**Hand-over note after the customer visit**

The customer is a survey operator that flies and repairs its own aircraft, mapping quarries, pipelines and forests from field tracks. It needs an electric fixed-wing survey drone, with a tripod stand for ground checks and for showing it to clients. Volume: 100 a year.

**Needs**
- Payload 4 kg. The usual camera is 120 × 67 × 44 mm, with a 60 mm lens standing out 36 mm and a 1/4-20 socket in one long side. It looks straight down.
- Take-off mass 29 kg at most, the limit of the flight permit.
- 4 hours in the air with full payload. A whole 7-hour day in one flight is the wish.
- 120 km/h against wind, and gusts of 4 g.
- Launch from the existing catapult. A 12 mm cross bar, 250 mm long, on a 300 mm wide carriage pushes forward at 6.3 g and lets go at 70 km/h.
- Return to rough fields without a runway, camera unharmed.
- No packed piece over 2.4 × 1.2 m, the van's floor.
- Rain, strong sun, and heights up to 4,000 m.
- One switch on the outside makes every drive dead.
- The crew changes a battery, a control actuator or a damaged wing in the field with pocket tools.
- The stand uses a stock tripod rated for 150 N m. Its head plate is 100 × 84 mm, with a 40 × 12 mm key and four M8 on 70 × 58 mm. It must hold when someone leans on a wing tip with 30 N.

**Money and maker**

Build cost should be near €12,000 without the camera, with at most €20,000 for tooling. The maker is a small plastics and joinery workshop. It has no room or staff for laminating skins, and the tooling money won't buy matched metal moulds.

# The design

## What catapult, gusts and field ask

At 29 kg the aircraft weighs 285 N. The catapult pushes with 29 × 6.3 × 9.81 = 1,790 N. A 4 g gust asks 1,140 N of lift. At 70 km/h the air gives 232 Pa, so 2.0 m² of wing needs a lift coefficient of 285 / (232 × 2.0) = 0.61. I spread that area over a span of 4.5 m.

## No tail, and a propeller in front

| Choice | Taken | Weighed | Why it loses |
|---|---|---|---|
| Layout | flying wing with two fins below | tail on a boom | 1.2 m behind the wing it needs about 0.5 × 2.0 × 0.45 / 1.2 = 0.38 m² more surface, plus the boom, within 29 kg |
| Propeller | nose | tail | a 0.76 kg motor moved 0.98 m aft shifts the balance 26 mm; the estimated stability margin is 16 mm |
| Landing | parachute | belly skid | 5.5 kJ at 70 km/h, against 0.6 kJ under the canopy |
| Skins | formed sheet on a plywood frame | laminate | 600 large skins a year, each holding a mould for hours, and no laminating room |

Tooling money settles the skins: formed sheet needs only single-sided tools. The price is mass, an estimated 4.8 kg over a laminated airframe.

## Lift across a joint that comes apart

The wings come off at 470 mm from the centre line. At 4 g each carries about 360 N outside the joint, centred 0.72 m out: 260 N m. A 30 × 26 mm carbon joiner takes it at 260,000 / 1,155 = 225 MPa. It slides 297 mm into a 34 mm carbon tube that crosses the body.

At the joiner's outer end, 1,146 mm out, 87 N m passes to carbon spar caps of 10 × 1.5 mm, about 39 mm apart: 87,000 / 39 / 15 = 150 MPa. A plywood wedge ties joiner and spar together. A 12 mm rod sets the incidence, and two slotted pins hold each wing on.

## Thin skins that stay flat

The wing skins are 1.1 mm above and 0.9 mm below, held by foam webs 48 mm apart over the inner wing. The body's back is 0.9 mm sheet on 6 mm foam and glass cloth. The cloth is laid in epoxy, 200 pieces a year: the maker has to say whether it can without a laminating room, or the cores be bought faced. Sealed cells would hold 101 − 62 = 39 kPa at 4,000 m, so webs that would close a cell have 4 mm breather holes.

## Down on its back

The parachute leaves through the belly, so the camera and fins point upward at touchdown. A 14 m² canopy gives √(2 × 285 / (1.2 × 0.8 × 14)) = 6.5 m/s. Two legs of the harness start at the launch hooks, and the third at a fork on the rear web. A servo draws that leg's pin after landing, so that the canopy stops dragging.

A cushion swells from the top of each wing root. At 200 mm high from its pocket floor, it stands about 128 mm beyond the body's crown. Stopping 610 J in that distance means 4.8 kN, or 17 g on average. The propeller blades fold back on their pins.

## What each axis needs and gets

| Axis | Needs | Has |
|---|---|---|
| Propeller, 560 mm | 370 W at about 4,300 rpm in cruise: 0.8 N m; 2,220 W at 6,000 rpm: 3.5 N m | 3 N m rated, 4.5 peak: full power for climbs only |
| Elevon | 0.5 N m at full throw and 120 km/h | 1 N m rated, through equal 20 mm arms; 29 N in the rod at 30° of throw |
| Line release | 100 N | 1 N m / 8 mm = 125 N at mid-stroke, where it is least |
| Hatch latch | 19 N × 0.3 × 20 mm = 0.11 N m | 1 N m rated |

The motor runs on its own bearings. A blade pulls an estimated 1.8 kN, which is 1,800 / (11.9 × 14) = 11 MPa on average beside its pin. Thrust goes by motor plate, firewall and two bearers to the front bulkhead.

## Camera, batteries and one red key

The camera tray hangs on four wire-rope isolators of 10 N/mm. 4 kg sinks them 1 mm. Four posts in rubber grommets stop the tray after 2 mm of free play.

Four bought packs of 37 V and 13 Ah hold 1,924 Wh. They weigh 8.0 kg and lie against the front bulkhead, to bring the balance forward.

Motor current passes a fused plug in the belly. Signal loops in the same plug switch the servo supplies and the backup cell, so pulling it makes every drive dead.

Looms run through windows and holes in the frame, and meet each wing in a nine-pole plug that mates as the wing slides on. Two hoses join the airspeed probe to the autopilot. The pack leads pass ahead of the camera tray, so that it drops out freely.

## Materials and processes at 100 a year

| Pieces | Material | Process and what it asks |
|---|---|---|
| Shells, wing skins, covers, rims | PC-ABS | thermoformed; 4° draft and 5 mm tool radii at the wing's elevon notch and servo well |
| Frame, ribs, main spars | plywood | laser; flat plates that slot together with 0.1 to 0.15 mm play a side |
| Rear spars; elevons | spruce | laser; routed |
| Webs | foam | laser |
| Hatch, flaps, servo frames and covers, lock blocks, spinner, stand cradle | PA12 | powder printed; no tools |
| Fins, blades | phenolic laminate | routed; milled |
| Hub, yoke, riser fork, motor plate | aluminium 6061-T6 | turned or milled |
| Launch hooks, tongues, horns | aluminium 6061-T6 | laser |
| Camera tray, controller plate | aluminium 5052-H32 | laser and bent |
| Stand weight | steel | turned, drilled, and slit by one saw cut |

Tubes, spar caps, servos, motor, controller, avionics, parachute, cushions and tripod are bought.

## Building it, and opening it again

The walls slot into the rear web, and the tube slides through. The payload deck comes down between its bulkheads, then the root ribs close the sides. The lower shell, with its rims, is bonded on before the upper one. The motor goes in through the open neck. Fins hang on dowels and are clamped by the wings. One master jig sets the tubes, joiners, incidence rods and their bushes, tongues and lock blocks of all aircraft.

In service, six screws open each battery bay. Four screws release an elevon servo on its cover, once its rod is off.

## Check against the brief

| Target | Verdict |
|---|---|
| 4 kg payload | mount sized for it: 75 MPa in the tray's bend at launch, where 5052-H32 yields at about 190; to be tested |
| 29 kg at take-off | to be weighed: about 24.9 + 4 = 28.9 kg, an estimate with only 0.1 kg to spare; anything beyond that must come off the airframe, not the payload. Packs of 14 Ah would add 0.6 kg and miss the limit at 29.5 kg. They would also bring the balance 3 mm forward; the 16 mm of stability margin without them are to be tested in flight |
| 4 hours | to be tested: 1,924 × 0.85 / 385 W = 4.2 h |
| 7 hours | **missed**: 7 × 385 / 0.85 = 3,170 Wh, or about 13 kg of packs; would the customer land once for fresh ones? |
| 120 km/h | to be tested: at 6,000 rpm the outer blade stands at 15° to air arriving at 14°, so thrust rests on its camber; it has to be worked out against the drag before release, and the blades pitched coarser if it falls short |
| 4 g gusts | to be tested on a loaded wing, once the makers' limits are set against the 225 and 150 MPa |
| Catapult | bar fits: 12.4 mm throats, 224 mm over both hooks; release at 70 km/h to be tested |
| Rough-field landing | to be tested, above all the 17 g and the harness's pull on the plywood bay walls |
| Van | met: wing with joiner 2.08 m long, centre body about 1.07 × 0.94 m |
| Rain, sun, 4,000 m | to be tested. In 4,000 m air of 0.82 kg/m³ a release at 70 km/h asks a lift coefficient of 0.91, and the canopy lands at 7.9 m/s, or 25 g: if the customer's fields lie that high, wing and canopy must grow |
| One switch | met |
| Field repair | battery and elevon servo: met with hex keys and a screwdriver; spare wing: to be tested. Locking tongues bonded to suit one body might not fit the next, so they are bonded in the master jig; the scatter of fins and paint has only the pins' 0.5 mm of play a side |
| Stand | 30 × 2.25 = 68 N m against the tripod's 150; tipping, above all with the batteries out, and twist of the printed cradle to be tested. A lean asks 30 × (2.25 − 0.24) = 60 N m about the line between two feet, 0.24 m from the centre. Without batteries and payload, aircraft and tripod weigh about 24.9 − 8.0 + 4 = 21 kg and alone hold only 21 × 9.81 × 0.24 = 49. So a 7.5 kg steel collar is clamped on the tripod's column. It adds 7.5 × 9.81 × 0.24 = 18 N m: 67 in all. Under the full aircraft the tripod then bears 28.9 + 7.5 = 36.4 kg of its 40; a lean makes it 39.5, and the cradle with its bolts about 39.9. That leaves next to nothing to spare, so the collar should come off under a full aircraft, which holds 32.9 × 9.81 × 0.24 = 77 N m without it |
| €12,000 and €20,000 | not costed; formed skins, laser-cut frame and printed small parts serve it |

Three more weak spots stay open. Changing all the packs means 12 screws, which the customer has yet to judge. The long joiner won't let a wing break away in a hard landing; what its root then bears must be worked out. Larger packs would take the payload's place.

The model that follows has no packs for the 7-hour day. Next, with 1 to 3 and the table's open tests and costs holding up its release:

1. Put the aircraft on its weighted stand and lean on a tip with the batteries and payload out.
2. Weigh and balance the aircraft.
3. Make the jig and swap wings between two bodies.
4. Ask the customer about the 7-hour day.

design.py (build123d, millimetres) builds the pieces and their assembly, and ends with product, the parts list, where each made piece names the folder of its shop programs. Its other words: bodies: what moves as one, the first standing still; joins: how the copies of a body hold; joints: a tree, each at 0 in the pose drawn; stops: copies that meet at the end of a range; loops: pins that close a linkage; cables: drawn only; order: each copy with the way it comes from, and how far; show: about six seconds of the product at work; yearly: how many are made in a year; spec: the ratings, loads, sizes and flows of such a product; drives: what moves each axis; tools: tool points with their payload; balances: it walks, flies, swims or balances. Part 1 of 4:

FILE: design.py
"""An electric flying wing for aerial survey, on its display tripod."""

import math
from bisect import bisect
from functools import cache

from build123d import *

# Aircraft axes: x to the right wing, y forward, z up from the chord plane, which is the parting of all skins.

# ---- Lines of the airframe
# Station x, leading edge y, trailing edge y, height above the chord, depth below it, reflex (a swell of the belly at four fifths of the chord)
STATIONS = [
    (0, -32, -899, 87, 42, 20),
    (235, -68, -879, 85, 40, 19),
    (470, -118, -812, 78, 35, 16),
    (720, -187, -711, 54, 25, 12),
    (860, -228, -671, 42, 20, 9),
    (1000, -272, -653, 33, 16, 6),
    (1180, -328, -669, 27, 13.5, 3),
    (1360, -387, -706, 24, 12.5, 0),
    (1800, -540, -806, 18, 10.5, 0),
    (2250, -700, -909, 12, 8.5, 0),
]
UP, DOWN = 1, -1
TIP_X, TIP_R, TIP_ANGLE = 2250, 100, 32
SEAM_X, FIN_T = 467, 3
WING_X = SEAM_X + FIN_T
TRAILING_LAND, TRAILING_SLOPE, TRAILING_RUN = 1, 0.45, 3
CHORD_STEPS = [k / 24 for k in range(-6, 23)] + [0.94, 0.955, 0.967, 0.976, 0.983, 0.989, 0.994, 0.998, 1.002, 1.006, 1.011, 1.017, 1.025, 1.035]
SKIN, BACK_SKIN, TOP_SKIN, BOTTOM_SKIN = 1.15, 0.9, 1.1, 0.9
TAPE_T, TAPE_LAP, TAPE_BACK = 0.5, 12, 10  # the bonding tape behind the nose seam
TRIM, BOND, FIT = 0.09, 0.15, 0.1  # sanded off trimmed edges; glue line under a skin; play a side in slots
DRAFT, EDGE_R = 4, 5
NECK_Y, NECK_R, NECK_BLEND = 112, 38, 25
NECK_LINE = [(40, 70), (48, 10), (50, -45), (36, -120), (10, -190)]  # radius, y

# ---- Fins
FIN_FRONT, FIN_ROOT, FIN_KINK, FIN_TIP = -575, -615, (-862, -34), (-930, -284)
FIN_EDGE = [(-826, -257), (-742, -205), (-690, -152), (-655, -98)]
FIN_DOWELS, DOWEL_D, DOWEL_L = [(-605, 12), (-716, 6)], 4, 16

# ---- Wing joint
LOCK_YS, LOCK_W, LOCK_L, LOCK_H = (-209, -464), 15, 56, 22
LOCK_PIN_IN, PIN_HEAD_D, PIN_HEAD_H = 8, 8, 3
PIN_L, PIN_THREAD, PIN_SHANK, PIN_HOLE = 18, 6, 2.5, 2.8
TONGUE_DEPTH, TONGUE_W, TONGUE_T, TONGUE_REACH, TONGUE_HEAD, TONGUE_HOLE, TONGUE_SET = 11.5, 20, 4, 16, (10, 30), 3.5, 0.6
TUBE_Y, TUBE_Z, TUBE_D, JOINER_D, JOINER_BORE, JOINER_FROM = -464, 8, 34, 30, 26, 170
ROD_Y, ROD_D, ROD_FROM, BUSH_D, BUSH_L, BUSH_FLANGE = -209, 12, 445, 16, 20, (22, 14)
WEDGE_L, WEDGE_H, WEDGE_BACK = 90, 30, 8
PLUG_Y, PLUG_Z, PLUG_W, PLUG_H = -416, 10, 26, 12

# ---- Plywood frame
THIN, PLY, THICK = 3, 4, 6
WALL_X, CHUTE_WALL_X = 106, 154
FRONT_Y, FRONT_WEB_Y, REAR_WEB_Y, TAIL_Y = -152, -439, -484, -747
WEB_AFT = REAR_WEB_Y - THICK / 2
ROOT_IN = SEAM_X - THICK
TAB_Z = {FRONT_Y: (-8, 24), FRONT_WEB_Y: (-18, 30), REAR_WEB_Y: (-16, 30), TAIL_Y: (-1, 7)}
WALL_TAB_Z, LAP_Z = (-18, 22), 12
TRAY_Z, DECK_Z, SHELF_Z, SHELF_AFT = 44, 64, 22, -660
TENON, TRAY_TENONS, DECK_TENONS, SHELF_TENONS = 30, (-290, -380), (-45, 45), (-530, -625)
LOOM_X, LOOM_Z, LOOM_D = 250, -20, 14
HOSE_X, HOSE_Z, LEAD_HOLE, LATCH_LEAD = 330, 52, 9, (96, 53)
NOSE_LEADS = {"motor plus": (-78, 14, 5), "motor minus": (-64, 11, 5), "key": (-70, 30, 4), "throttle": (-57, 22, 3)}  # x, z and diameter; sealed in the front bulkhead with silicone
KEEL_TOP, KEEL_TAB = -4, (-38, -24)
FIREWALL_R, FIREWALL_FLAT, FIREWALL_BORE, FIREWALL_GAP = 44.1, 41, 52, (34, 34)  # the last: width and floor of the air ways above and below
BEARER_X, BEARER_TAB, BEARER_FEET = 35, 20, ((-26, -12), (46, 58))
RIB_XS, JOINER_RIB = (738, 940, 1143, 1347, 1520, 1700, 1880, 2060, 2190), 3
SPAR_ROOT, SPAR_TIP, SPAR_END, SPAR_TAB = (480, -244), (2250, -769), 2205, (-18, 30)
CAP_W, CAP_T = 10, 1.5
LEAD_BEHIND_SPAR, LEAD_Z, LEAD_Y, LEAD_DIVE = 13, 4, -512, (620, -14)  # the wing's leads dive under the joiner, and run on behind it

# ---- Foam webs, which tie the wing's skins together: a panel between two of them bears 5 MPa, where sunshine and gusts ask 4
WEB_T, WEB_PITCH, WEB_LAP, WEB_FROM = 4, 48, 6, WING_X + THICK + BOND
INNER_WEBS = (625, 785, 935, 1045, 1270, 1344, 1344, 1344, 720, 615)  # along the span, four ahead of the joiner and six behind: where each ends
SWEPT_WEBS = [((WEB_FROM + 1, -188), (2187, -716)), ((1350, -555), (1517, -599)), ((1703, -650), (2187, -783)), ((2063, -800), (2187, -835))]
FOAM_WEBS = [((WEB_FROM, y), (end, y)) for k, end in enumerate(INNER_WEBS) for y in [TUBE_Y + (3.5 - k) * WEB_PITCH]] + SWEPT_WEBS
VENTED_WEBS, BREATHER_D, BREATHER_IN = (4, 5, 6, 7, 11, 13), 4, 30  # a hole inboard of each rib lets the cells between the webs breathe in a climb

# ---- The back is a sandwich of skin, foam core and glass cloth: its widest panel buckles at 12 MPa, and sags 1 mm under 2 kPa. Behind the tail bulkhead foam webs tie the skins
CORE_T, CLOTH_T, CORE_R, CORE_HALF = 6, 0.15, 30, WING_X - LOCK_W - 1
CORES = {"Front": (FRONT_WEB_Y + PLY, FRONT_Y - 12), "Rear": (TAIL_Y + PLY, REAR_WEB_Y - THICK)}  # y from, y to
CORE_DEEP = BOND + CORE_T + CLOTH_T
TAIL_PITCH, TAIL_HALVES = 40, (ROOT_IN, 360, 150)
TAIL_WEBS = [(TAIL_Y - k * TAIL_PITCH, half) for k, half in enumerate(TAIL_HALVES, 1)]

# ---- Bays in the belly: x from, x to, y from, y to
BATTERY_BAY, PAYLOAD_BAY, AVIONICS_BAY = (120, 436, -425, -160), (-98, 98, -430, -160), (185, 425, -690, -500)
RIM, RIM_LAP, RIM_T, BAY_R, COVER_GAP, COVER_HOLE, NUT_HOLE, SCREW_INSET = 12, 5, 1.3, 16, 0.6, 3.6, 4.6, 30
CHUTE_BAY = (PLY / 2 - CHUTE_WALL_X - RIM, CHUTE_WALL_X - PLY / 2 + RIM, TAIL_Y + PLY / 2 - RIM, -506)  # its rim ends flush with the walls
FLAP_RIB, BOSS_D, SCREW_RISE = 7, 8, 0.2  # the last is what paint and a thick sheet may add under a screw
LENS_Y, LENS_PORT = -367, 54
VENT_YS, VENT_L, VENT_W = (-110, -124, -138), 66, 8  # the cooling air leaves ahead of the front bulkhead, so that no rain gets to the bays
HATCHWAY, HOOD_Z, HOOD_DEEP, HOOD_T, HOOD_EAR = (60, 38), -28, 14, 1.5, (12, 2)  # the bulkhead's way to the controller, width and top, and the hood that shuts it
HOOD_BOLTS = [(x, 5) for x in (-46, 46)]

# ---- Elevons
ELEVON_X0, ELEVON_X1, ELEVON_GAPS = 1359, 2050, (4, 2.5)
HINGE_Y, HINGE_Z, HINGE_SWEEP = -636, 3, 13
ELEVON_NOSE, COVE_GAP, ELEVON_EDGE = (9, 6.5), 1.2, 2
ELEVON_UP, ELEVON_THROW = 12, (30, 25)
HINGE_STATIONS, HINGE_SHANK, HINGE_REACH, HINGE_NOTCH, NOTCH_BACK = (45, 225, 450, 660), 4, 20, 7, 4
FIXED_REACH, COVE_HOLE, BARB = 28, 7, (3.2, 3)
HORN_AT, HORN_T, HORN_TAB, CRANK, LINK_L = 262, 3, (-26, -6), 20, 56
WELL_W, WELL_L, WELL_R, WELL_SCREWS = 80, 64, 12, (62, 46)
WELL_SHIFT, POST_Z, SUNK_Z, REAR_SPAR_OFF, REAR_SPAR_T = 12, -4, -8.5, 11.5, 10

# ---- Servo of the 15 mm class with a 25-tooth spline, its arm and ball links
SERVO_L, SERVO_W, SERVO_H, SERVO_MID, SERVO_LEAD = 36, 15, 30, 9, 22
EAR_SEAT, EAR_T, EAR_PITCH, EAR_SPAN, EAR_PILOT = 7, 2, 45, 52, 1.7
SPLINE_D, SPLINE_H, ARM_T, ARM_FACE, ARM_END = 5.9, 4.5, 3, 6.5, 4
BALL_W, BALL_R, LINK_REACH, PUSHROD_L = 7, 3.2, 17, 40

# ---- Recovery gear
LATCH_X, LATCH_Y, LATCH_Z, LATCH_TURN = 80, -524, 1, 90  # a latch on each side, in line with a hinge
SHELF_W, SHELF_REACH, SHELF_T, CATCH_W = 56, 30, 5, 16
KNUCKLE_OFF, HATCH_HINGE_XS, BAG_PLAY = 3.5, (-LATCH_X, LATCH_X), 2
HATCH_RIB, HATCH_SPINE, HATCH_CROSS, HATCH_CROSS_YS, HATCH_TAB = 14, 4, 1.6, (-616, -680), 30  # depth of the ribs, their thicknesses and places; the tab covers the fairlead
HATCH_OPEN, FLAP_OPEN = 190, 184  # each door folds back until it lies on the skin
# The aircraft lands on its back. Each cushion lies in a pocket of the top skin beside the centre of gravity, under a flush flap
CUSHION_BAY, POCKET_Z, POCKET_R, LEDGE, RAMP, FLAP_T, FLAP_GAP = (510, 710, -446, -336), 16, 3, 11, 3.5, 1.2, 0.5
FLAP_LATCH, BLOWER_LEAD, HINGE_TAPE, STAND_T = (590, -428, 49.5), (545, -408), (160, 25, 0.15), 3
DRAIN_AT, DRAIN_D = (484, -432), 4  # rain that gets into the pocket runs down its leads' holes, and out through the lower skin
RELEASE_Z, RELEASE_D, RELEASE_STROKE, RELEASE_EYE, RELEASE_FLAT, RELEASE_HEAD, RELEASE_CRANK = 28, 6, 13, 9, 1, (10, 15), 8
FORK_W, FORK_Z, FORK_BASE, FORK_REACH, CHEEK_H = 40, (-44, 53), 5, 28, 20
FORK_CHEEKS, FORK_BOLTS = ((-17, -4.1), (4.1, 9.1)), [(x, z) for x in (-13, 13) for z in (-18, 46)]
FAIRLEAD_D, FAIRLEAD_W, FAIRLEAD_GAP, FAIRLEAD_TOP = 8, 24, 14, -23
FAIRLEAD_BORE = FAIRLEAD_D - 0.02  # reamed for a press fit on ISO 2338 m6 pins
FAIRLEAD_PINS = ((9.5, -37), (21, -30))  # behind the rear web, and z: the riser bends round the first, and the second keeps it between the cheeks
HOOK_BAR, HOOK_BAR_D, HOOK_PLAY, HOOK_FLARE, HOOK_FRONT, HOOK_AFT = (-310, -60), 12, 0.4, 2, -272, -326
HOOK_FOOT, HOOK_CHIN, HOOK_EYE, EYE_SINK, HOOK_KEEP = -75, 18, (-284, -53, 8), 10.6, (-295, -67)
HOOK_PITCH, HOOK_Y, HOOK_Z, HOOK_EDGE = (80, 40), -310, -2, 9
HARNESS_X, HARNESS_D, HARNESS_SLOT, RISER_NOTCH = WALL_X + PLY, 4, 28, 40

# ---- Propeller drive
PROP_D, PROP_Y, PROP_TURN, BLADE_PIN_R = 560, 135, 11, 46
BLADE_FOLD = (-5, 90)  # the heel's stops: forward it is free to cone under thrust, and aft to lie down on the body, so that the ground never bends it
BLADE_TRAIL, BLADE_FLAT = 50, 85.7  # parked level it trails beside the nose; stopped upright it folds onto the back, below the crown
# Distance from the pin, width across the disc, thickness, land at the edges, blade angle
BLADE_ROWS = [(16, 14, 11, 10.8, 0), (28, 16, 8.5, 5.6, 15), (48, 25, 6.2, 1.7, 27), (75, 34, 5, 0.9, 25), (115, 38, 4.2, 0.8, 19),
              (160, 33, 3.4, 0.8, 15), (200, 25, 2.8, 0.8, 12), (222, 18, 2.4, 0.8, 11), (PROP_D // 2 - BLADE_PIN_R, 8, 1.8, 0.8, 10)]
ROOT_W, ROOT_R, HEEL, BLADE_PIN, WAVE = 14, 9, 5, 6, (6.2, 12, 0.15, 0.6)  # the last: the wave washer's bore, outside, thickness and working height
YOKE_W, YOKE_T, YOKE_END, RELIEF_D, RELIEF_IN = 25, 14, 9, 3, 0.7
MOTOR_Y, MOTOR_D, MOTOR_L, MOTOR_BASE, MOTOR_SHAFT, MOTOR_PCD = 42, 59, 72, 22, 8, 32  # four M4 on a 32 circle
RING_BORE, RING_L, LIP_D, LIP_T = 72, 10, 78, 4
PLATE_D, PLATE_T, PLATE_BORE, PLATE_PCD, SPIGOT_H, AIR_D, AIR_PCD = 71, 4, 14, 66, 3, 18, 46
PHASE_PITCH, PHASE_Z, BULLET, BULLET_SLEEVE, BULLET_FINGERS = 9, 12, (6, 8), (7.5, 16), (4.6, 5.8, 0.5)
COLLET_Y, COLLET_CONE, COLLET_D, COLLET_BARREL, COLLET_L, COLLET_DEPTH, SLIT = 118, (15, 10), 11, 23, 36, 18, (2.5, 14)
HUB_D, HUB_Y, HUB_T, HUB_KEY = 56, 120, 10, 2
SPINNER_H, SPINNER_PCD = 36, 40

# ---- Equipment
# The packs lie against the front bulkhead. The aircraft then balances at y = -370, 3 % of the mean chord ahead of its neutral point, and trims with the elevons 0 to 7 degrees up.
PACK, PACK_XS, STRAP_W, STRAP_T, SPACER = (140, 135, 56), (206, 350), 50, 1.5, 20
PACK_Y = FRONT_Y - PLY / 2 - FIT - PACK[1] / 2
PACK_HALF = (PACK_XS[1] - PACK_XS[0] + PACK[0]) / 2
BOARD, BOARD_Y, BOARD_HOLES, STANDOFF_H = (150, 140, 1.6), -247, (140, 130), 10
CAMERA, LENS, DAMPER, DAMPER_BAR, DAMPER_GRID, SHEET_T, TRAY_T = (120, 67, 44), (60, 36), 16, (20, 7, 4.5), (96, 80), 2, 2.5
CAMERA_TRAY, SNUBBER_GRID, SNUBBER_D, SNUBBER_SHANK, SNUBBER_GAP = (168, 100), (146, 76), 16, 7, 2
GROMMET_HOLE, GROMMET_D, GROMMET_LIP = 15, 20, 2
BOOT, BOOT_H, BOOT_T = 11, 14, 1.2  # inside, over a motor terminal
CONTROLLER, CONTROLLER_Y, BRACKET_Z, CONTROLLER_PITCH = (36, 70, 20), -95, -5, 50
BRACKET_W, BRACKET_L, BRACKET_DROP, BRACKET_BOLTS = 44, 98, 22, [(-13, -18), (13, -18)]
CAMERA_LUG, CAMERA_SOCKET, LUG_RELIEF, STOP_L, STOP_H, STOP_TABS = (70, 34), 22, 4, 240, 22, (-70, 70)
PAD, AUTOPILOT_AT, RECEIVER_AT, RADIO_AT, BACKUP_AT = (44, 34, 4), (290, -590), (215, -540), (-270, -590), (-385, -562)
BACKUP, ARMING_BODY, ARMING_POLES = (66, 37, 19), (29, 16), 15
ARMING_AT, PITOT_Y, PITOT_Z, MAST_D, LIGHT_AT, LIGHT_D = (-70, -122), -144, -55, 8, (2215, -772), 6
NIPPLE_XS, NIPPLE_D, NIPPLE_L, MAST_TOP = (-2.25, 2.25), 3, 8, 6  # on the probe's mast, for total and static pressure
# Sockets of the power board, in its own axes
SOCKETS = {"pack 1": (-58, -51), "pack 2": (-40, -51), "pack 3": (40, -51), "pack 4": (58, -51), "motor plus": (12, -7), "motor minus": (-12, -7),
           "right wing": (-70, 15), "left wing": (70, 15), "right latch": (-70, 44), "left latch": (70, -12), "release": (70, 44),
           "autopilot": (-35, 65), "camera": (0, 65), "throttle": (14, 65), "radio": (28, 65), "key": (43, 64), "backup": (56, 64)}
POLE_PITCH = 7.2  # XT60

# ---- Display tripod
PITCH, APEX, APEX_Z = 20, (0, -442, -96), 1394
LEG_SPLAY, LEG_TURN, SPIDER_DROP, COLUMN_D, COLUMN_DROP = 19.5, 20, 175, 48, 570
LEG_TUBES = ((52, 405), (42, 675), (35, 1190), (28, 1460))  # diameter, and the distance of its end from the apex
KNOB_D, KNOB_OUT, KNOB_TURN = 30, 50, 45  # of the legs' locks
SPIDER = (84, 50, 44)  # the arm that a leg hangs on
CRADLE_Z, CRADLE_WALL, CRADLE_BAR_L, KEEPER_T, FOOT_D = (-76, -50.5), 5, 236, 12, 100
STAND_WEIGHT, WEIGHT_CUT, WEIGHT_SCREW = (150, 62, 834), (3, 8), (52, 14)  # diameter, height, and level on the column; the saw cut's width, and the web that it leaves; the screw's distance from the axis, and its head's from the cut
HEAD, HEAD_T, HEAD_KEY, HEAD_PITCH, HEAD_SINK = (100, 84), 14, (40, 12, 3), (70, 58), 10  # the head's plate, with a key and four M8
POSE = Pos(0, 0, APEX_Z) * Rot(PITCH, 0, 0) * Pos(-Vector(APEX))

UPSIDE_DOWN = Rot(180, 0, 0)
ON_FLOOR, HANGING = (Align.CENTER, Align.CENTER, Align.MIN), (Align.CENTER, Align.CENTER, Align.MAX)


# ======== The lines as curves and bodies

@cache
def faired(column):
    """A natural cubic spline through one column of the stations, alike on both sides."""
    rows = [(-r[0], r[column]) for r in STATIONS[:0:-1]] + [(r[0], r[column]) for r in STATIONS]
    xs, ys = zip(*rows)
    steps = [b - a for a, b in zip(xs, xs[1:])]
    bends = [0.0] * len(xs)
    for _ in range(60):
        for i in range(1, len(xs) - 1):
            turn = (ys[i + 1] - ys[i]) / steps[i] - (ys[i] - ys[i - 1]) / steps[i - 1]
            bends[i] = (6 * turn - steps[i - 1] * bends[i - 1] - steps[i] * bends[i + 1]) / (2 * (steps[i - 1] + steps[i]))

    def value(x):
        i = min(max(bisect(xs, x) - 1, 0), len(steps) - 1)
        b = (x - xs[i]) / steps[i]
        a = 1 - b
        return a * ys[i] + b * ys[i + 1] + ((a ** 3 - a) * bends[i] + (b ** 3 - b) * bends[i + 1]) * steps[i] ** 2 / 6
    return value


def leading(x):
    return faired(1)(x)


def trailing(x):
    return faired(2)(x)


def aerofoil(x, u, side, out=0.0):
    """y and z at the share u * u of the chord (NACA four-digit thickness), lying "out" outside the skin's inner face."""
    high, chord, a = faired(3 if side == UP else 4)(x), leading(x) - trailing(x), u
    if u < 0:
        return leading(x) + out, side * 2.969 * high * u
    z = high * (2.969 * a - 1.26 * a ** 2 - 3.516 * a ** 4 + 2.843 * a ** 6 - 1.036 * a ** 8) + TRAILING_LAND * a * a
    rise = high * (2.969 - 2.52 * a - 14.064 * a ** 3 + 17.058 * a ** 5 - 8.288 * a ** 7) + 2 * TRAILING_LAND * a
    swell = faired(5)(x) / (0.8 ** 4 * 0.2) * (side == DOWN)
    z, rise = z + swell * (a ** 8 - a ** 10), rise + swell * (8 * a ** 7 - 10 * a ** 9)
    past = math.exp(chord * (a * a - 1) / TRAILING_RUN)
    z, rise = z - TRAILING_SLOPE * TRAILING_RUN * math.log(1 + past), rise - TRAILING_SLOPE * 2 * a * chord * past / (1 + past)
    run = math.hypot(rise, 2 * a * chord)
    return leading(x) - chord * a * a + out * rise / run, side * (z + out * 2 * a * chord / run)


def skin_z(x, y, side, out=0.0):
    low, high = 0.0, 1.0
    for _ in range(30):
        u = (low + high) / 2
        low, high = (u, high) if aerofoil(x, u, side, out)[0] > y else (low, u)
    return aerofoil(x, u, side, out)[1]


def on_skin(x, y, side, out):
    """A place on the skin: z points away from the aircraft, x along the span."""
    here = Vector(x, y, skin_z(x, y, side, out))
    along, ahead = (Vector(x + dx, y + dy, skin_z(x + dx, y + dy, side, out)) - Vector(x - dx, y - dy, skin_z(x - dx, y - dy, side, out)) for dx, dy in ((1, 0), (0, 1)))
    return Plane(here, along, along.cross(ahead) * side).location


def section(x, side, out):
    """One side of the aerofoil, run on past the parting: straight at the nose, rolled off at the tail."""
    points = [Vector(x, *aerofoil(x, u, side, out)) for u in CHORD_STEPS]
    corners = [points[-1], *(Vector(x, y, -side * (80 + out)) for y in (points[-1].Y - 10, points[0].Y - 20)), points[0]]
    return Wire([Edge.make_spline(points, parameters=CHORD_STEPS), *(Edge.make_line(a, b) for a, b in zip(corners, corners[1:]))])


@cache
def centre_loft(side, out):
    return Solid.make_loft([section(x, side, out) for x in range(-500, 501, 50)])


@cache
def wing_loft(side, out):
    return Solid.make_loft([section(x, side, out) for x in range(WING_X - 20, TIP_X + 40, 65)])


def block(x0, x1, y0, y1, z0, z1):
    x0, y0, z0, x1, y1, z1 = (*map(min, (x0, y0, z0), (x1, y1, z1)), *map(max, (x0, y0, z0), (x1, y1, z1)))
    return Solid.make_box(x1 - x0, y1 - y0, z1 - z0, Plane((x0, y0, z0)))


def outline(bay, grow=0.0):
    """The rounded outline of a bay on the chord plane."""
    x0, x1, y0, y1 = bay
    with BuildSketch() as sketch:
        with Locations(((x0 + x1) / 2, (y0 + y1) / 2)):
            RectangleRounded(x1 - x0 + 2 * grow, y1 - y0 + 2 * grow, max(BAY_R + grow, 1))
    return sketch.face()


# ======== Places

def left(place, flip="X"):
    """The place on the left side of a piece that is symmetric along its own axis "flip"."""
    plane = Plane(place)
    origin, x_dir, z_dir = (Vector(-v.X, v.Y, v.Z) for v in (plane.origin, plane.x_dir, plane.z_dir))
    return Plane(origin, -x_dir if flip == "X" else x_dir, -z_dir if flip == "Z" else z_dir).location


def at(place, *point):
    return (place * Pos(*point)).position


def facing(origin, z_dir, x_dir=(1, 0, 0)):
    return Plane(origin, x_dir, z_dir).location


def chordwise(x):
    """A rib's plane: its x is the aircraft's y, its y the aircraft's z."""
    return facing((x, 0, 0), (1, 0, 0), (0, 1, 0))


def spanwise(y):
    """A bulkhead's plane: its x is the aircraft's x, its y the aircraft's z."""
    return facing((0, y, 0), (0, -1, 0))


def grid(across, along):
    return [(x * across / 2, y * along / 2) for x in (-1, 1) for y in (-1, 1)]


def circle(diameter, count, start=0):
    return [(diameter / 2 * math.cos(a), diameter / 2 * math.sin(a)) for a in (math.radians(start + 360 * k / count) for k in range(count))]


def mirrored(bay):
    return (-bay[1], -bay[0], *bay[2:])


def cover_screws(bay, count):
    x0, x1, y0, y1 = bay
    return [(x0 + SCREW_INSET + k * (x1 - x0 - 2 * SCREW_INSET) / (count - 1), y) for y in (y0 + RIM / 2, y1 - RIM / 2) for k in range(count)]


HOOK_BOLTS = [(HOOK_Y + y, HOOK_Z + z) for y, z in grid(*HOOK_PITCH)]
COVERED = {BATTERY_BAY: 3, mirrored(BATTERY_BAY): 3, PAYLOAD_BAY: 2, AVIONICS_BAY: 2, mirrored(AVIONICS_BAY): 2}  # screws a side

HINGE = Pos(ELEVON_X0, HINGE_Y, HINGE_Z) * Rot(0, 0, -HINGE_SWEEP)
HINGE_L = (ELEVON_X1 - ELEVON_X0) / math.cos(math.radians(HINGE_SWEEP))
ELEVON = HINGE * Rot(-ELEVON_UP, 0, 0)
WELL = HINGE * Pos(HORN_AT - WELL_SHIFT, LINK_L + SERVO_MID, -HINGE_Z)
SPAR_SWEEP = math.atan2(SPAR_ROOT[1] - SPAR_TIP[1], SPAR_TIP[0] - SPAR_ROOT[0])
SPAR = Pos(*SPAR_ROOT) * Rot(0, 0, -math.degrees(SPAR_SWEEP)) * Rot(90, 0, 0)
FIREWALL_Y = MOTOR_Y - PLATE_T - THICK / 2
JOINER_END = RIB_XS[JOINER_RIB - 1]


def nose_radius(along):
    return ELEVON_NOSE[0] + (ELEVON_NOSE[1] - ELEVON_NOSE[0]) * along / HINGE_L


def spar_y(x):
    return SPAR_ROOT[1] - (x - SPAR_ROOT[0]) * math.tan(SPAR_SWEEP)


def spar_run(x):
    return (x - SPAR_ROOT[0]) / math.cos(SPAR_SWEEP)


COVE = HINGE * Pos(0, nose_radius(0) + COVE_GAP, -HINGE_Z) * Rot(0, 0, -math.degrees(math.atan((ELEVON_NOSE[0] - ELEVON_NOSE[1]) / HINGE_L)))
REAR_SPAR = COVE * Pos(0, REAR_SPAR_OFF, 0) * Rot(90, 0, 0)


def cove_y(x, ahead=0.0):
    a, b = at(COVE, 0, ahead, 0), at(COVE, HINGE_L, ahead, 0)
    return a.Y + (b.Y - a.Y) * (x - a.X) / (b.X - a.X)


def lock_place(y):
    """On the seam."""
    x = WING_X - LOCK_W / 2
    slope = (skin_z(x, y + LOCK_L / 2, UP) - skin_z(x, y - LOCK_L / 2, UP)) / LOCK_L
    return Pos(WING_X, y, skin_z(x, y, UP, SKIN)) * Rot(math.degrees(math.atan(slope)), 0, 0)


def in_rib(place):
    """A place on the seam as a rib's sketch sees it."""
    return Location((place.position.Y, place.position.Z), place.orientation.X)


LOCKS = [lock_place(y) for y in LOCK_YS]


# ======== Skins

def neck(side, out):
    with BuildPart() as part:
        with BuildSketch(Plane.YZ):
            with BuildLine():
                line = [(y, -side * (r + out)) for r, y in [(NECK_R, NECK_Y + 10), (NECK_R, NECK_Y - RING_L), *NECK_LINE]]
                Spline(*line)
                Polyline(line[-1], (line[-1][0], 0), (line[0][0], 0), line[0])
            make_face()
        revolve(axis=Axis.Y)
    return part.part


@cache
def centre_form(side, out):
    """The centre body with its neck. With out = 0 it is the forming tool."""
    with BuildPart() as part:
        add(centre_loft(side, out))
        add(neck(side, out))
        join = [e for e in part.edges().filter_by(GeomType.BSPLINE) if 20 < e.bounding_box().size.X < 200]
        fillet(join, NECK_BLEND - out)
    return part.part


def centre_shell(side):
    with BuildPart() as part:
        add(centre_form(side, BACK_SKIN if side == UP else SKIN))
        add(block(TRIM - SEAM_X, SEAM_X - TRIM, -1000, NECK_Y - TRIM, side * TRIM, side * 200), mode=Mode.INTERSECT)
        add(centre_form(side, 0), mode=Mode.SUBTRACT)
    return part.part


def upper_openings():
    """Notches for the lock blocks."""
    with BuildSketch() as sketch:
        with Locations(*[(way * WING_X, y) for way in (1, -1) for y in LOCK_YS]):
            RectangleRounded(2 * LOCK_W + 1, LOCK_L + 1.5, 2)
    return sketch.sketch


def hatch_outline(grow=0.0):
    """The parachute's bay, run on to the rear web where the riser leaves."""
    with BuildSketch() as sketch:
        add(outline(CHUTE_BAY, grow))
        add(patch(-HATCH_TAB / 2 - grow, HATCH_TAB / 2 + grow, CHUTE_BAY[3] - RIM, WEB_AFT + grow, 3 + grow))
    return sketch.face()


def vents():
    with BuildSketch() as sketch:
        with Locations(*[(0, y) for y in VENT_YS]):
            SlotOverall(VENT_L, VENT_W)
    return sketch.sketch


def lower_openings():
    """The bays, and ways for the launch hooks and the arming socket"""
    with BuildSketch() as sketch:
        add([*(outline(bay) for bay in COVERED), hatch_outline()])
        with Locations(*[(way * (WALL_X + PLY), (HOOK_FRONT + HOOK_AFT) / 2) for way in (1, -1)]):
            SlotOverall(HOOK_FRONT - HOOK_AFT + 6, PLY + 1, rotation=90)
        with Locations(ARMING_AT):
            RectangleRounded(*(size + 3 for size in ARMING_BODY), 2)
    return sketch.sketch


@cache
def make_upper_shell():
    with BuildPart() as part:
        add(centre_shell(UP))
        extrude(upper_openings(), amount=100, mode=Mode.SUBTRACT)
    return part.part


@cache
def make_lower_shell():
    with BuildPart() as part:
        add(centre_shell(DOWN))
        extrude(lower_openings(), amount=-100, mode=Mode.SUBTRACT)
        extrude(vents(), amount=-100, mode=Mode.SUBTRACT)
        with Locations((HOSE_X, PITOT_Y)):
            Hole(MAST_D / 2 + 0.25, 100)
    return part.part


def drafted(face, side):
    """What a hollow of the skin takes away: it has the outline on the chord plane, and widens outward."""
    start = Face(face.outer_wire().offset_2d(-10 * math.tan(math.radians(DRAFT))))
    with BuildPart() as part:
        extrude(Pos(0, 0, -10 * side) * start, amount=60, dir=(0, 0, side), taper=-DRAFT)
    return part.part


def notch_outline(grow):
    x0, x1 = ELEVON_X0 - grow, ELEVON_X1 + grow
    with BuildSketch() as sketch:
        Polygon((x0, -1000), (x1, -1000), (x1, cove_y(x1, grow)), (x0, cove_y(x0, grow)), align=None)
        fillet(sketch.vertices(), 4 + grow)
    return sketch.face()


def well_outline(grow):
    with BuildSketch() as sketch:
        with Locations(WELL):
            RectangleRounded(WELL_W + 2 * grow, WELL_L + 2 * grow, WELL_R + grow)
    return sketch.face()


def edges_on_skin(edges, face, side, out):
    """The mouth of a hollow."""
    box = face.bounding_box()
    return [e for e in edges if box.min.X - 5 < (m := e @ 0.5).X < box.max.X + 5 and max(box.min.Y - 5, trailing(m.X) + 3) < m.Y < box.max.Y + 5 and abs(m.Z - skin_z(m.X, m.Y, side, out)) < 0.05]


def joggle(ledge, out):
    """The recess for a cushion's flap: a ledge, and a ramp up to the skin."""
    def ring(grow, height):
        return Wire([Edge.make_spline([(p.X, p.Y, height(p.X, p.Y)) for p in (edge @ (k / 6) for k in range(7))]) for edge in outline(CUSHION_BAY, grow).edges()])
    low, high, step = LEDGE - RAMP, LEDGE + 2 * RAMP, out - ledge
    rings = [ring(low, lambda x, y: 0), ring(low, lambda x, y: skin_z(x, y, UP, ledge - step)), ring(high, lambda x, y: skin_z(x, y, UP, out + step)), ring(high, lambda x, y: 100)]
    return Solid.make_loft(rings, ruled=True).cut(wing_loft(UP, ledge))


@cache
def wing_form(side, out, start=WING_X + TRIM, level=TRIM):
    """The right wing beyond the level, with the elevon's notch, the round tip, the cushion's pocket on top and the servo's well underneath. With out = 0 it is the forming tool."""
    grow = (TOP_SKIN if side == UP else BOTTOM_SKIN) - out
    with BuildPart() as part:
        add(wing_loft(side, out))
        add(block(0, TIP_X + 100, -1000, 0, -side * 4.5, side * 200), mode=Mode.INTERSECT)
        for hollow in [notch_outline(grow)] + [well_outline(grow)] * (side == DOWN):
            add(drafted(hollow, side), mode=Mode.SUBTRACT)
            fillet(edges_on_skin(part.edges(), hollow, side, out), EDGE_R + out)
        if side == UP:
            ledge, floor = out - FLAP_T - FLAP_GAP, POCKET_Z - grow
            add(joggle(ledge, out), mode=Mode.SUBTRACT)
            extrude(Pos(0, 0, floor) * outline(CUSHION_BAY, grow), amount=70, dir=(0, 0, 1), taper=-DRAFT, mode=Mode.SUBTRACT)
            fillet(edges_on_skin(part.edges(Select.LAST), outline(CUSHION_BAY, grow + 1), UP, ledge), POCKET_R + out)
            fillet(part.edges().filter_by(lambda e: all(abs((e @ u).Z - floor) < 0.01 for u in (0, 0.5, 1))), EDGE_R + grow)
        add(block(start, TIP_X + 100, -1000, 0, side * level, side * 200), mode=Mode.INTERSECT)
        with BuildSketch(Plane.XZ):
            with Locations((TIP_X - TIP_R * math.sin(math.radians(TIP_ANGLE)), -side * TIP_R * math.cos(math.radians(TIP_ANGLE)))):
                Rectangle(200, 130 + 2 * TIP_R, align=(Align.MIN, Align.CENTER))
                Circle(TIP_R - grow, mode=Mode.SUBTRACT)
        extrude(amount=1000, mode=Mode.SUBTRACT)
    return part.part


def wing_skin(side):
    with BuildPart() as part:
        add(wing_form(side, TOP_SKIN if side == UP else BOTTOM_SKIN))
        add(wing_form(side, 0), mode=Mode.SUBTRACT)
    return part.part


def hinge_holes():
    """Where each hinge point enters the cove; z points aft, out of the wing."""
    return [HINGE * Pos(s, nose_radius(s) + COVE_GAP, 0) * Rot(90, 0, 0) for s in HINGE_STATIONS]


POCKET_HOLES = [(FLAP_LATCH[0] + SERVO_LEAD - 2, FLAP_LATCH[1]), BLOWER_LEAD]


@cache
def make_right_upper_skin():
    with BuildPart() as part:
        add(wing_skin(UP))
        with Locations(*hinge_holes()):
            Cylinder(COVE_HOLE / 2, 6, mode=Mode.SUBTRACT)  # wide, so that only the rear spar locates the hinges
        with Locations(*[(x, y, POCKET_Z) for x, y in POCKET_HOLES]):
            Cylinder(COVE_HOLE / 2, 6, mode=Mode.SUBTRACT)  # for the leads of latch and blower
    return part.part


@cache
def make_right_lower_skin():
    with BuildPart() as part:
        add(wing_skin(DOWN))
        with Locations(LIGHT_AT):
            Hole(LIGHT_D / 2 + FIT, 20)
        with Locations(DRAIN_AT):
            Hole(DRAIN_D / 2, 50)
    return part.part


def other_hand(piece):
    with BuildPart() as part:
        add(mirror(piece, Plane.YZ, mode=Mode.PRIVATE))
    return part.part


def make_left_upper_skin():
    return other_hand(make_right_upper_skin())


def make_left_lower_skin():
    return other_hand(make_right_lower_skin())


@cache
def make_right_nose_tape():
    """Laid in epoxy in the lower shell's nose and neck and cured there, half of it standing proud: a joggle that locates the upper shell and laps the seam"""
    xs, front = range(20, ROOT_IN, 40), NECK_Y - RING_L - 1
    with BuildSketch() as plan:
        with BuildLine():
            aft = Spline(*[(x, leading(x) - TAPE_BACK) for x in xs])
            Polyline(aft @ 1, (xs[-1], front), (xs[0], front), aft @ 0)
        make_face()
    with BuildPart() as part:
        for side in (UP, DOWN):
            add(Solid.extrude(plan.face(), (0, 0, side * TAPE_LAP)).intersect(centre_form(side, -BOND)).solid().cut(centre_form(side, -BOND - TAPE_T)))
    return part.part


def make_left_nose_tape():
    return other_hand(make_right_nose_tape())


def tape_section(x):
    """Round the nose, as far as the lap reaches on either side."""
    chord, ends = leading(x) - trailing(x), {}
    for side, column in ((UP, 3), (DOWN, 4)):
        steep = (2.969 * faired(column)(x)) ** 2
        ends[side] = math.sqrt((math.hypot(steep, 2 * chord * TAPE_LAP) - steep) / 2) / chord
    steps = [(DOWN, k) for k in range(8, 0, -1)] + [(UP, k) for k in range(9)]
    outer, inner = ([Vector(x, *aerofoil(x, ends[side] * k / 8, side, out)) for side, k in steps] for out in (-BOND, -BOND - TAPE_T))
    return Wire([Edge.make_spline(outer, parameters=list(range(17))), Edge.make_line(outer[-1], inner[-1]), Edge.make_spline(inner[::-1], parameters=list(range(17))), Edge.make_line(inner[0], outer[0])])


@cache
def make_right_wing_tape():
    """The same joggle along the wing's leading edge"""
    with BuildPart() as part:
        add(Solid.make_loft([tape_section(x) for x in range(WING_X + THICK + 1, SPAR_END, 75)]))
    return part.part


def make_left_wing_tape():
    return other_hand(make_right_wing_tape())


# ======== Rims, covers and doors

def panel(face, inner, outer, loft=centre_loft, side=DOWN):
    """What lies over the face between two offsets of the skin."""
    return Solid.extrude(face, (0, 0, side * 100)).intersect(loft(side, outer)).solid().cut(loft(side, inner))


def core_plan(name):
    return patch(-CORE_HALF, CORE_HALF, *CORES[name], CORE_R)


def make_core(name):
    """Cut from sheet, and pressed into the upper shell in epoxy."""
    with BuildPart() as part:
        add(panel(core_plan(name), -BOND - CORE_T, -BOND, side=UP))
    return part.part


def make_core_cloth(name):
    """The sandwich's inner face; the frame's walls are bonded to it."""
    with BuildPart() as part:
        add(panel(core_plan(name), -CORE_DEEP, -BOND - CORE_T - 0.02, side=UP))
    return part.part


def cover_place(bay):
    """A cover's own axes: at its crown, with z into the aircraft."""
    return on_skin(sum(bay[:2]) / 2, sum(bay[2:]) / 2, DOWN, SKIN) * UPSIDE_DOWN


def rim_place(bay):
    """A rim's own axes: level with its corners."""
    a, b, c, d = (Vector(x, y, skin_z(x, y, DOWN)) for x in bay[:2] for y in bay[2:])
    return facing((a + b + c + d) / 4, (d - a).cross(b - c), c + d - a - b)


def nut_seats(bay):
    return [on_skin(x, y, DOWN, -BOND) for x, y in cover_screws(bay, COVERED[bay])] if bay in COVERED else []


def rim_opening(bay):
    x, y = (bay[1] - bay[0]) / 2, (bay[3] - bay[2]) / 2
    with BuildSketch() as sketch:
        add(outline((-x, x, -y, y), -RIM))
        if bay == CHUTE_BAY:
            with Locations((0, y - RIM)):
                RectangleRounded(RISER_NOTCH, 2 * (RIM + 2 * RIM_LAP), 4)  # open for the fairlead
    return sketch.face()


def rim(bay):
    """Bonded inside the shell; the cover lies on it."""
    x0, x1, y0, y1 = bay
    local = rim_place(bay).inverse()
    with BuildPart() as part:
        add(local * panel(outline(bay, 3 * RIM_LAP), -BOND - RIM_T, -BOND))
        with BuildSketch():
            Rectangle(x1 - x0 + 2 * RIM_LAP, y1 - y0 + 2 * RIM_LAP)
            add(rim_opening(bay), mode=Mode.SUBTRACT)
        extrude(amount=30, both=True, mode=Mode.INTERSECT)
        for seat in nut_seats(bay):
            with Locations(local * seat):
                Hole(NUT_HOLE / 2, 5)
    return part.part


def make_anchor_nut():
    with BuildPart() as part:
        with BuildSketch():
            SlotOverall(18, 9)
        extrude(amount=-0.8)
        add(turned([(0, 1), (NUT_HOLE - FIT, 1), (NUT_HOLE - FIT, 0), (5.5, 0), (5.5, -4), (0, -4)]))
        Hole(1.5, 5)
    return part.part


@cache
def make_right_battery_rim():
    return rim(BATTERY_BAY)


def make_left_battery_rim():
    return other_hand(make_right_battery_rim())


@cache
def make_right_avionics_rim():
    return rim(AVIONICS_BAY)


def make_left_avionics_rim():
    return other_hand(make_right_avionics_rim())


def make_payload_rim():
    return rim(PAYLOAD_BAY)


def make_parachute_rim():
    return rim(CHUTE_BAY)


def cover_plan(bay):
    with BuildSketch() as sketch:
        add(outline(bay, -COVER_GAP))
        with Locations(*cover_screws(bay, COVERED[bay])):
            Circle(COVER_HOLE / 2, mode=Mode.SUBTRACT)
        if bay == PAYLOAD_BAY:
            with Locations((0, LENS_Y)):
                Circle(LENS_PORT / 2, mode=Mode.SUBTRACT)
    return sketch.face()


def cover(bay):
    with BuildPart() as part:
        add(cover_place(bay).inverse() * panel(cover_plan(bay), -BOND, SKIN))
    return part.part


@cache
def make_right_battery_cover():
    return cover(BATTERY_BAY)


def make_left_battery_cover():
    return other_hand(make_right_battery_cover())


@cache
def make_right_avionics_cover():
    return cover(AVIONICS_BAY)


def make_left_avionics_cover():
    return other_hand(make_right_avionics_cover())


def make_payload_cover():
    return cover(PAYLOAD_BAY)


def door(bay, plan, inset, latches, depth, more_ribs, side, faces, loft):
    """A ribbed lid between two offsets of the skin, with hooks under whose lips the servos' arms swing. A latch is the foot of the spline on its servo's face."""
    (x0, x1, y0, y1), (_, y, z) = bay, latches[0]
    heel = y + side * (CRANK + ARM_END + 2)
    with BuildSketch() as ribs:
        add(outline(bay, -inset))
        add(outline(bay, -inset - 2.4), mode=Mode.SUBTRACT)
        for rib in more_ribs:
            add(rib)
        with Locations(((x0 + x1) / 2, heel + 3 * side)):
            Rectangle(x1 - x0 - 2 * inset - 2, 2.4)
        for x, _, _ in latches:
            add(patch(x - 1.5, x + 1.5, heel + side, y1 - inset - 1 if side == UP else y0 + inset + 1))
            with Locations((x, heel + 3 * side)):
                RectangleRounded(CATCH_W + 16, 8, 3)
    with BuildPart() as part:
        add(panel(plan, *faces, loft, side))
        add(panel(ribs.face(), -depth, 0.5, loft, side))
        for x, _, _ in latches:
            add(block(x - CATCH_W / 2, x + CATCH_W / 2, heel, heel + 6 * side, skin_z(x, heel + 3 * side, side, -2), z - side * EAR_SEAT))
            add(block(x - CATCH_W / 2, x + CATCH_W / 2, heel, heel - 12 * side, z + side * (ARM_FACE - ARM_T - FIT), z - side * EAR_SEAT))
        lips = part.edges().filter_by(Axis.Y).filter_by(lambda e: abs(e.length - 12) < 0.01)
        chamfer(lips, 2)  # lead-in for the arm
    return part.part


HATCH_LATCH = (LATCH_X, LATCH_Y, LATCH_Z - EAR_SEAT)


def make_parachute_hatch():
    """A spine runs from each hinge to its catch, and cross ribs carry the bag to the spines: at 3 g with 380 Pa inside, the front edge opens 0.2 mm, and a latch bears 19 N."""
    (x0, x1, y0, y1), inset = CHUTE_BAY, RIM + 2
    ribs = [patch(x - t / 2, x + t / 2, y0 + inset + 1, y1 - inset - 1) for x, t in ((-LATCH_X, HATCH_SPINE), (0, HATCH_CROSS), (LATCH_X, HATCH_SPINE))]
    ribs += [patch(x0 + inset + 1, x1 - inset - 1, y - HATCH_CROSS / 2, y + HATCH_CROSS / 2) for y in HATCH_CROSS_YS]
    with BuildPart() as part:
        add(door(CHUTE_BAY, hatch_outline(-COVER_GAP), inset, [(x, *HATCH_LATCH[1:]) for x in HATCH_HINGE_XS], HATCH_RIB, ribs, DOWN, (-BOND, SKIN), centre_loft))
        with BuildSketch():
            with Locations(*[(way * HARNESS_X, CHUTE_BAY[3]) for way in (1, -1)]):
                SlotOverall(2 * HARNESS_SLOT, HARNESS_D + 2, rotation=90)  # for the harness's front legs
        extrude(amount=-60, mode=Mode.SUBTRACT)
    return part.part


@cache
def make_right_cushion_flap():
    return door(CUSHION_BAY, outline(CUSHION_BAY, LEDGE - FLAP_GAP), 2, [FLAP_LATCH], FLAP_RIB, (), UP, (TOP_SKIN - FLAP_T, TOP_SKIN), wing_loft)


def make_left_cushion_flap():
    return other_hand(make_right_cushion_flap())


FLAP_SEAM = Vector(sum(CUSHION_BAY[:2]) / 2, CUSHION_BAY[3] + LEDGE - FLAP_GAP / 2)


@cache
def make_right_hinge_tape():
    (x, y, _), (length, width, thickness) = FLAP_SEAM, HINGE_TAPE
    with BuildPart() as part:
        add(panel(patch(x - length / 2, x + length / 2, y - width / 2, y + width / 2), TOP_SKIN + 0.02, TOP_SKIN + 0.02 + thickness, wing_loft, UP))
    return part.part


def make_left_hinge_tape():
    return other_hand(make_right_hinge_tape())


def make_latch_stand():
    """Bonded on the pocket's floor; the servo's ears lie on its posts."""
    high = FLAP_LATCH[2] - EAR_SEAT - POCKET_Z - FIT
    with BuildPart() as part:
        with BuildSketch():
            RectangleRounded(SHELF_W + 8, SERVO_W + 7, 3)
            with Locations((SERVO_LEAD - 2 - SERVO_MID, 0)):
                Circle(COVE_HOLE / 2, mode=Mode.SUBTRACT)
        extrude(amount=STAND_T)
        with GridLocations(EAR_PITCH, 1, 2, 1):
            Box(EAR_PITCH - SERVO_L - 0.6, SERVO_W, high, align=ON_FLOOR)
        with Locations(*[(way * EAR_PITCH / 2, 0, high) for way in (1, -1)]):
            Hole(EAR_PILOT / 2, 7)
    return part.part


def make_latch_bracket():
    back = WEB_AFT - LATCH_Y
    with BuildPart() as part:
        with BuildSketch():
            with Locations((0, (back - SHELF_REACH) / 2)):
                Rectangle(SHELF_W, back + SHELF_REACH)
            chamfer(vertices().group_by(Axis.Y)[0], 10)
            Rectangle(SERVO_L + 0.6, SERVO_W + 0.6, mode=Mode.SUBTRACT)
            with GridLocations(EAR_PITCH, 1, 2, 1):
                Circle(EAR_PILOT / 2, mode=Mode.SUBTRACT)
        extrude(amount=SHELF_T)
        with Locations((0, back - 1.5)):
            Box(SHELF_W, 3, 26, align=ON_FLOOR)
        with BuildSketch(*(Plane.YZ.offset(way * (SHELF_W / 2 - 1)) for way in (1, -1))):
            Polygon((back - 3, SHELF_T), (back - 3, 26), (-12, SHELF_T), align=None)
        extrude(amount=1, both=True)
    return part.part



def reach(place, s, side, thickness, out=-BOND):
    """How far a plate can rise or sink at s before either of its faces meets the skin."""
    return side * min(side * skin_z(p.X, p.Y, side, out) for p in (at(place, s, 0, way * thickness / 2) for way in (1, -1)))


def stations(s0, s1, nose=False):
    return [s1 - (s1 - s0) * (k / 28) ** (2 if nose else 1) for k in range(29)]


def between(upper, lower):
    with BuildSketch() as sketch:
        with BuildLine():
            Spline(*upper)
            Spline(*lower)
            Line(upper[0], lower[0])
            Line(upper[-1], lower[-1])
        make_face()
    return sketch.face()


def former(place, s0, s1, thickness, nose=False, out=-BOND):
    """The outline of a plate that stands between the skins."""
    return between(*([(s, reach(place, s, side, thickness, out)) for s in stations(s0, s1, nose)] for side in (UP, DOWN)))


def rib_outline(x, thickness, aft=None, out=-BOND, short=1.5):
    return former(chordwise(x), trailing(x) + 22 if aft is None else aft, leading(x + thickness / 2) + out - short, thickness, True, out)


def over_rim(place, s0, s1):
    """What a plate gives up where it stands on a rim."""
    return between([(s, reach(place, s, DOWN, PLY, -2 * BOND - RIM_T - FIT)) for s in stations(s0, s1)], [(s1, -100), (s0, -100)])


def under_core(place, name):
    """What a wall gives up where the back's core lies on it."""
    s0, s1 = CORES[name][0] - PLY, CORES[name][1] + 1
    return between([(s1, 150), (s0, 150)], [(s, reach(place, s, UP, PLY, -CORE_DEEP - BOND)) for s in stations(s0, s1)])


def patch(s0, s1, z0, z1, radius=0):
    with BuildSketch() as sketch:
        with Locations(((s0 + s1) / 2, (z0 + z1) / 2)):
            RectangleRounded(abs(s1 - s0), abs(z1 - z0), radius) if radius else Rectangle(abs(s1 - s0), abs(z1 - z0))
    return sketch.face()


def window(place, s0, s1, margin):
    """A lightening hole that keeps a margin to both skins."""
    top, bottom = (side * min(side * reach(place, s, side, 0) for s in (s0, s1)) - side * margin for side in (UP, DOWN))
    return patch(s0, s1, bottom, top, min(12, (top - bottom) / 2 - 0.5))


def slot(s, thickness, z0, z1):
    return patch(s - thickness / 2 - FIT, s + thickness / 2 + FIT, z0, z1)


def mortises(places, z):
    """For the tenons of a shelf whose underside lies at z."""
    return [slot(s, TENON, z - BOND, z + PLY + BOND) for s in places]


def tenons(places, x0, x1):
    return [patch(x0, x1, y - TENON / 2, y + TENON / 2) for y in places]


def plate(face, thickness, tabs=(), cuts=(), holes=()):
    """A flat piece, about its middle plane; holes are (x, y, diameter)."""
    with BuildPart() as part:
        with BuildSketch():
            add(face)
            for tab in tabs:
                add(tab)
            for cut in cuts:
                add(cut, mode=Mode.SUBTRACT)
            for x, y, diameter in holes:
                with Locations((x, y)):
                    Circle(diameter / 2, mode=Mode.SUBTRACT)
        extrude(amount=thickness / 2, both=True)
    return part.part

def bulkhead(y, thickness, cuts=(), holes=()):
    return plate(former(spanwise(y), -ROOT_IN, ROOT_IN, thickness), thickness, [patch(way * (ROOT_IN - 1), way * SEAM_X, *TAB_Z[y]) for way in (1, -1)], cuts, holes)


def laps(x, z=LAP_Z):
    return [slot(way * x, PLY, -100, z + FIT) for way in (1, -1)]


def windows(place, margin, *spans):
    return [window(place, way * s0, way * s1, margin) for s0, s1 in spans for way in (1, -1)]


LOOM_HOLES = [(way * x, z, d) for x, z, d in ((LOOM_X, LOOM_Z, LOOM_D), (*LATCH_LEAD, LEAD_HOLE)) for way in (1, -1)] + [(HOSE_X, HOSE_Z, LEAD_HOLE)]
RELEASE_Y = WEB_AFT - EAR_SEAT - ARM_FACE + RELEASE_FLAT
RELEASE_SWING = math.degrees(math.asin(RELEASE_STROKE / 2 / RELEASE_CRANK))
RELEASE_SERVO = (FORK_CHEEKS[0][0] - RELEASE_EYE - math.sqrt(LINK_L ** 2 - (RELEASE_CRANK * (1 - math.cos(math.radians(RELEASE_SWING)))) ** 2) - RELEASE_STROKE / 2, RELEASE_Z + RELEASE_CRANK)
RELEASE_PILOTS = [(RELEASE_SERVO[0] + SERVO_MID + way * EAR_PITCH / 2, RELEASE_SERVO[1]) for way in (1, -1)]


def under_lock(y, thickness):
    """The top corners of a web, cut away for the aft lock blocks."""
    floor = at(LOCKS[1], 0, y - thickness / 2 - LOCK_YS[1] - 3, -LOCK_H).Z - FIT
    return [patch(way * (WING_X - LOCK_W - FIT), way * WING_X, floor, 150) for way in (1, -1)]


def make_front_bulkhead():
    """It keeps the cooling air, and the rain in it, out of the payload bay."""
    feet, (width, top) = [slot(way * BEARER_X, PLY, z0 - FIT, z1 + FIT) for z0, z1 in BEARER_FEET for way in (1, -1)], HATCHWAY
    openings = [patch(-width / 2, width / 2, BRACKET_Z - 2.5, top, 4), *(patch(way * s0, way * s1, -8, 22, 10) for s0, s1 in ((130, 300), (355, 435)) for way in (1, -1))]
    holes = [(HOSE_X, HOSE_Z, LEAD_HOLE), *((x, z, NUT_HOLE) for x, z in BRACKET_BOLTS + HOOD_BOLTS), *((x, z, d + 1) for x, z, d in NOSE_LEADS.values())]
    return bulkhead(FRONT_Y, PLY, [*laps(WALL_X), *mortises(DECK_TENONS, DECK_Z), *feet, *openings], holes)


def make_hood():
    """Shuts the front bulkhead over the phase plugs."""
    (width, top), (ear, ear_t) = HATCHWAY, HOOD_EAR
    with BuildPart() as part:
        extrude(patch(-width / 2 - HOOD_T, width / 2 + HOOD_T, HOOD_Z - HOOD_T, top + HOOD_T, 4 + HOOD_T), amount=HOOD_DEEP)
        with BuildSketch():
            with Locations((0, HOOD_BOLTS[0][1])):
                SlotCenterToCenter(HOOD_BOLTS[1][0] - HOOD_BOLTS[0][0], ear)
            with Locations(*HOOD_BOLTS):
                Circle(COVER_HOLE / 2, mode=Mode.SUBTRACT)
        extrude(amount=ear_t)
        extrude(patch(-width / 2, width / 2, HOOD_Z, top, 4), amount=HOOD_DEEP - HOOD_T, mode=Mode.SUBTRACT)
    return part.part


MOTOR_BOLTS = circle(PLATE_PCD, 4, 45)


def make_firewall():
    """Bonded in the neck; the cooling air passes above and below it, and through the motor plate."""
    width, floor = FIREWALL_GAP
    with BuildSketch() as sketch:
        Circle(FIREWALL_R)
        Rectangle(2 * FIREWALL_FLAT, 2 * FIREWALL_R + 2, mode=Mode.INTERSECT)
    return plate(sketch.face(), THICK, (), [*(patch(-width / 2, width / 2, way * floor, way * 60, 3) for way in (1, -1)), *(slot(way * BEARER_X, PLY + FIT, -BEARER_TAB / 2 - FIT, BEARER_TAB / 2 + FIT) for way in (1, -1))],
                 [(0, 0, FIREWALL_BORE + 2 * FIT), *((x, z, NUT_HOLE) for x, z in MOTOR_BOLTS)])


def make_motor_bearer():
    """Takes the motor's thrust and weight from the firewall to the front bulkhead."""
    front, aft = FIREWALL_Y - THICK / 2, FRONT_Y + PLY / 2
    with BuildSketch() as sketch:
        Polygon((front, -21), (front, 21), (-50, 29), (aft, BEARER_FEET[1][1] + 4), (aft, BEARER_FEET[0][0] - 4), (-50, -25), align=None)
    return plate(sketch.face(), PLY, [patch(front - 1, front + THICK - 0.5, -BEARER_TAB / 2, BEARER_TAB / 2), *(patch(aft - PLY, aft + 1, *foot) for foot in BEARER_FEET)], [patch(-132, -72, -10, 20, 12)])


def make_front_web():
    return bulkhead(FRONT_WEB_Y, PLY, [*laps(WALL_X), *mortises(DECK_TENONS, DECK_Z), *under_lock(FRONT_WEB_Y, PLY), *(patch(way * s0, way * s1, -6, 36, 10) for s0, s1 in ((130, 280), (300, 435)) for way in (1, -1)), patch(-45, 45, -18, 45, 12)],
                    [*LOOM_HOLES, (RELEASE_SERVO[0] + SERVO_LEAD, RELEASE_SERVO[1], LEAD_HOLE)])


def make_rear_web():
    x, z = RELEASE_SERVO[0] + SERVO_MID, RELEASE_SERVO[1]
    walls = [slot(way * wall, PLY + FIT, WALL_TAB_Z[0] - FIT, WALL_TAB_Z[1] + FIT) for wall in (WALL_X, CHUTE_WALL_X) for way in (1, -1)]
    keel = slot(0, PLY + FIT, KEEL_TAB[0] - FIT, KEEL_TAB[1] + FIT)
    return bulkhead(REAR_WEB_Y, THICK, [*walls, keel, *under_lock(REAR_WEB_Y, THICK), slot(x, SERVO_L + 0.2, z - SERVO_W / 2 - 0.2, z + SERVO_W / 2 + 0.2), *(patch(way * s0, way * s1, -14, 12, 10) for s0, s1 in ((175, 232), (272, 435)) for way in (1, -1))],
                    [*LOOM_HOLES, *((x, z, EAR_PILOT) for x, z in RELEASE_PILOTS), *((x, z, 4.5) for x, z in FORK_BOLTS)])


def make_keel():
    """Backs the fairlead: it hands the riser's 600 N on to the belly, the tube and the front web."""
    aft, front = REAR_WEB_Y + THICK / 2, FRONT_WEB_Y - PLY / 2
    return plate(former(chordwise(0), aft, front, PLY), PLY, [patch(WEB_AFT + 0.5, aft + 1, *KEEL_TAB)], [patch(aft - 1, front + 1, KEEL_TOP, 150)], [(TUBE_Y, TUBE_Z, TUBE_D + 2 * FIT)])


def make_tail_web(number):
    y, half = TAIL_WEBS[number - 1]
    cuts, holes = (laps(CHUTE_WALL_X, 0), [(0, 0, BREATHER_D)]) if half > CHUTE_WALL_X else ((), ())
    return plate(former(spanwise(y), -half, half, WEB_T, out=-FIT / 2), WEB_T, (), cuts, holes)


def make_tail_bulkhead():
    return bulkhead(TAIL_Y, PLY, [*laps(CHUTE_WALL_X), over_rim(spanwise(TAIL_Y), CHUTE_BAY[0] - RIM_LAP - 1, CHUTE_BAY[1] + RIM_LAP + 1), *windows(spanwise(TAIL_Y), 11, (185, 330))])


def make_bay_wall():
    front = REAR_WEB_Y + THICK / 2
    return plate(rib_outline(WALL_X, PLY, front, short=TAPE_BACK + 1), PLY, [patch(WEB_AFT, front + 1, *WALL_TAB_Z)],
                 [*(slot(y, PLY, LAP_Z, 150) for y in (FRONT_Y, FRONT_WEB_Y)), *mortises(TRAY_TENONS, TRAY_Z), patch(-425, -365, -22, 26, 10), patch(-312, -284, -8, 8, 6), patch(-255, -175, -18, 24, 12), under_core(chordwise(WALL_X), "Front")],
                 [(TUBE_Y, TUBE_Z, TUBE_D + 2 * FIT), *((y, z, 4.5) for y, z in HOOK_BOLTS)])


def make_parachute_wall():
    place = chordwise(CHUTE_WALL_X)
    return plate(former(place, trailing(CHUTE_WALL_X) + 22, WEB_AFT, PLY), PLY, [patch(WEB_AFT - 1, WEB_AFT + THICK, *WALL_TAB_Z)],
                 [slot(TAIL_Y, PLY, LAP_Z, 150), over_rim(place, CHUTE_BAY[2] - RIM_LAP - 1, WEB_AFT + 1), *mortises(SHELF_TENONS, SHELF_Z), under_core(place, "Rear"),
                  *(slot(y, WEB_T, 0, 150) for y, half in TAIL_WEBS if half > CHUTE_WALL_X)])


def root_cuts():
    return [patch(PLUG_Y - PLUG_W / 2 - FIT, PLUG_Y + PLUG_W / 2 + FIT, PLUG_Z - PLUG_H / 2 - FIT, PLUG_Z + PLUG_H / 2 + FIT)]


def lock_notches():
    return [in_rib(place) * slot(0, LOCK_L, -LOCK_H, 20) for place in LOCKS]
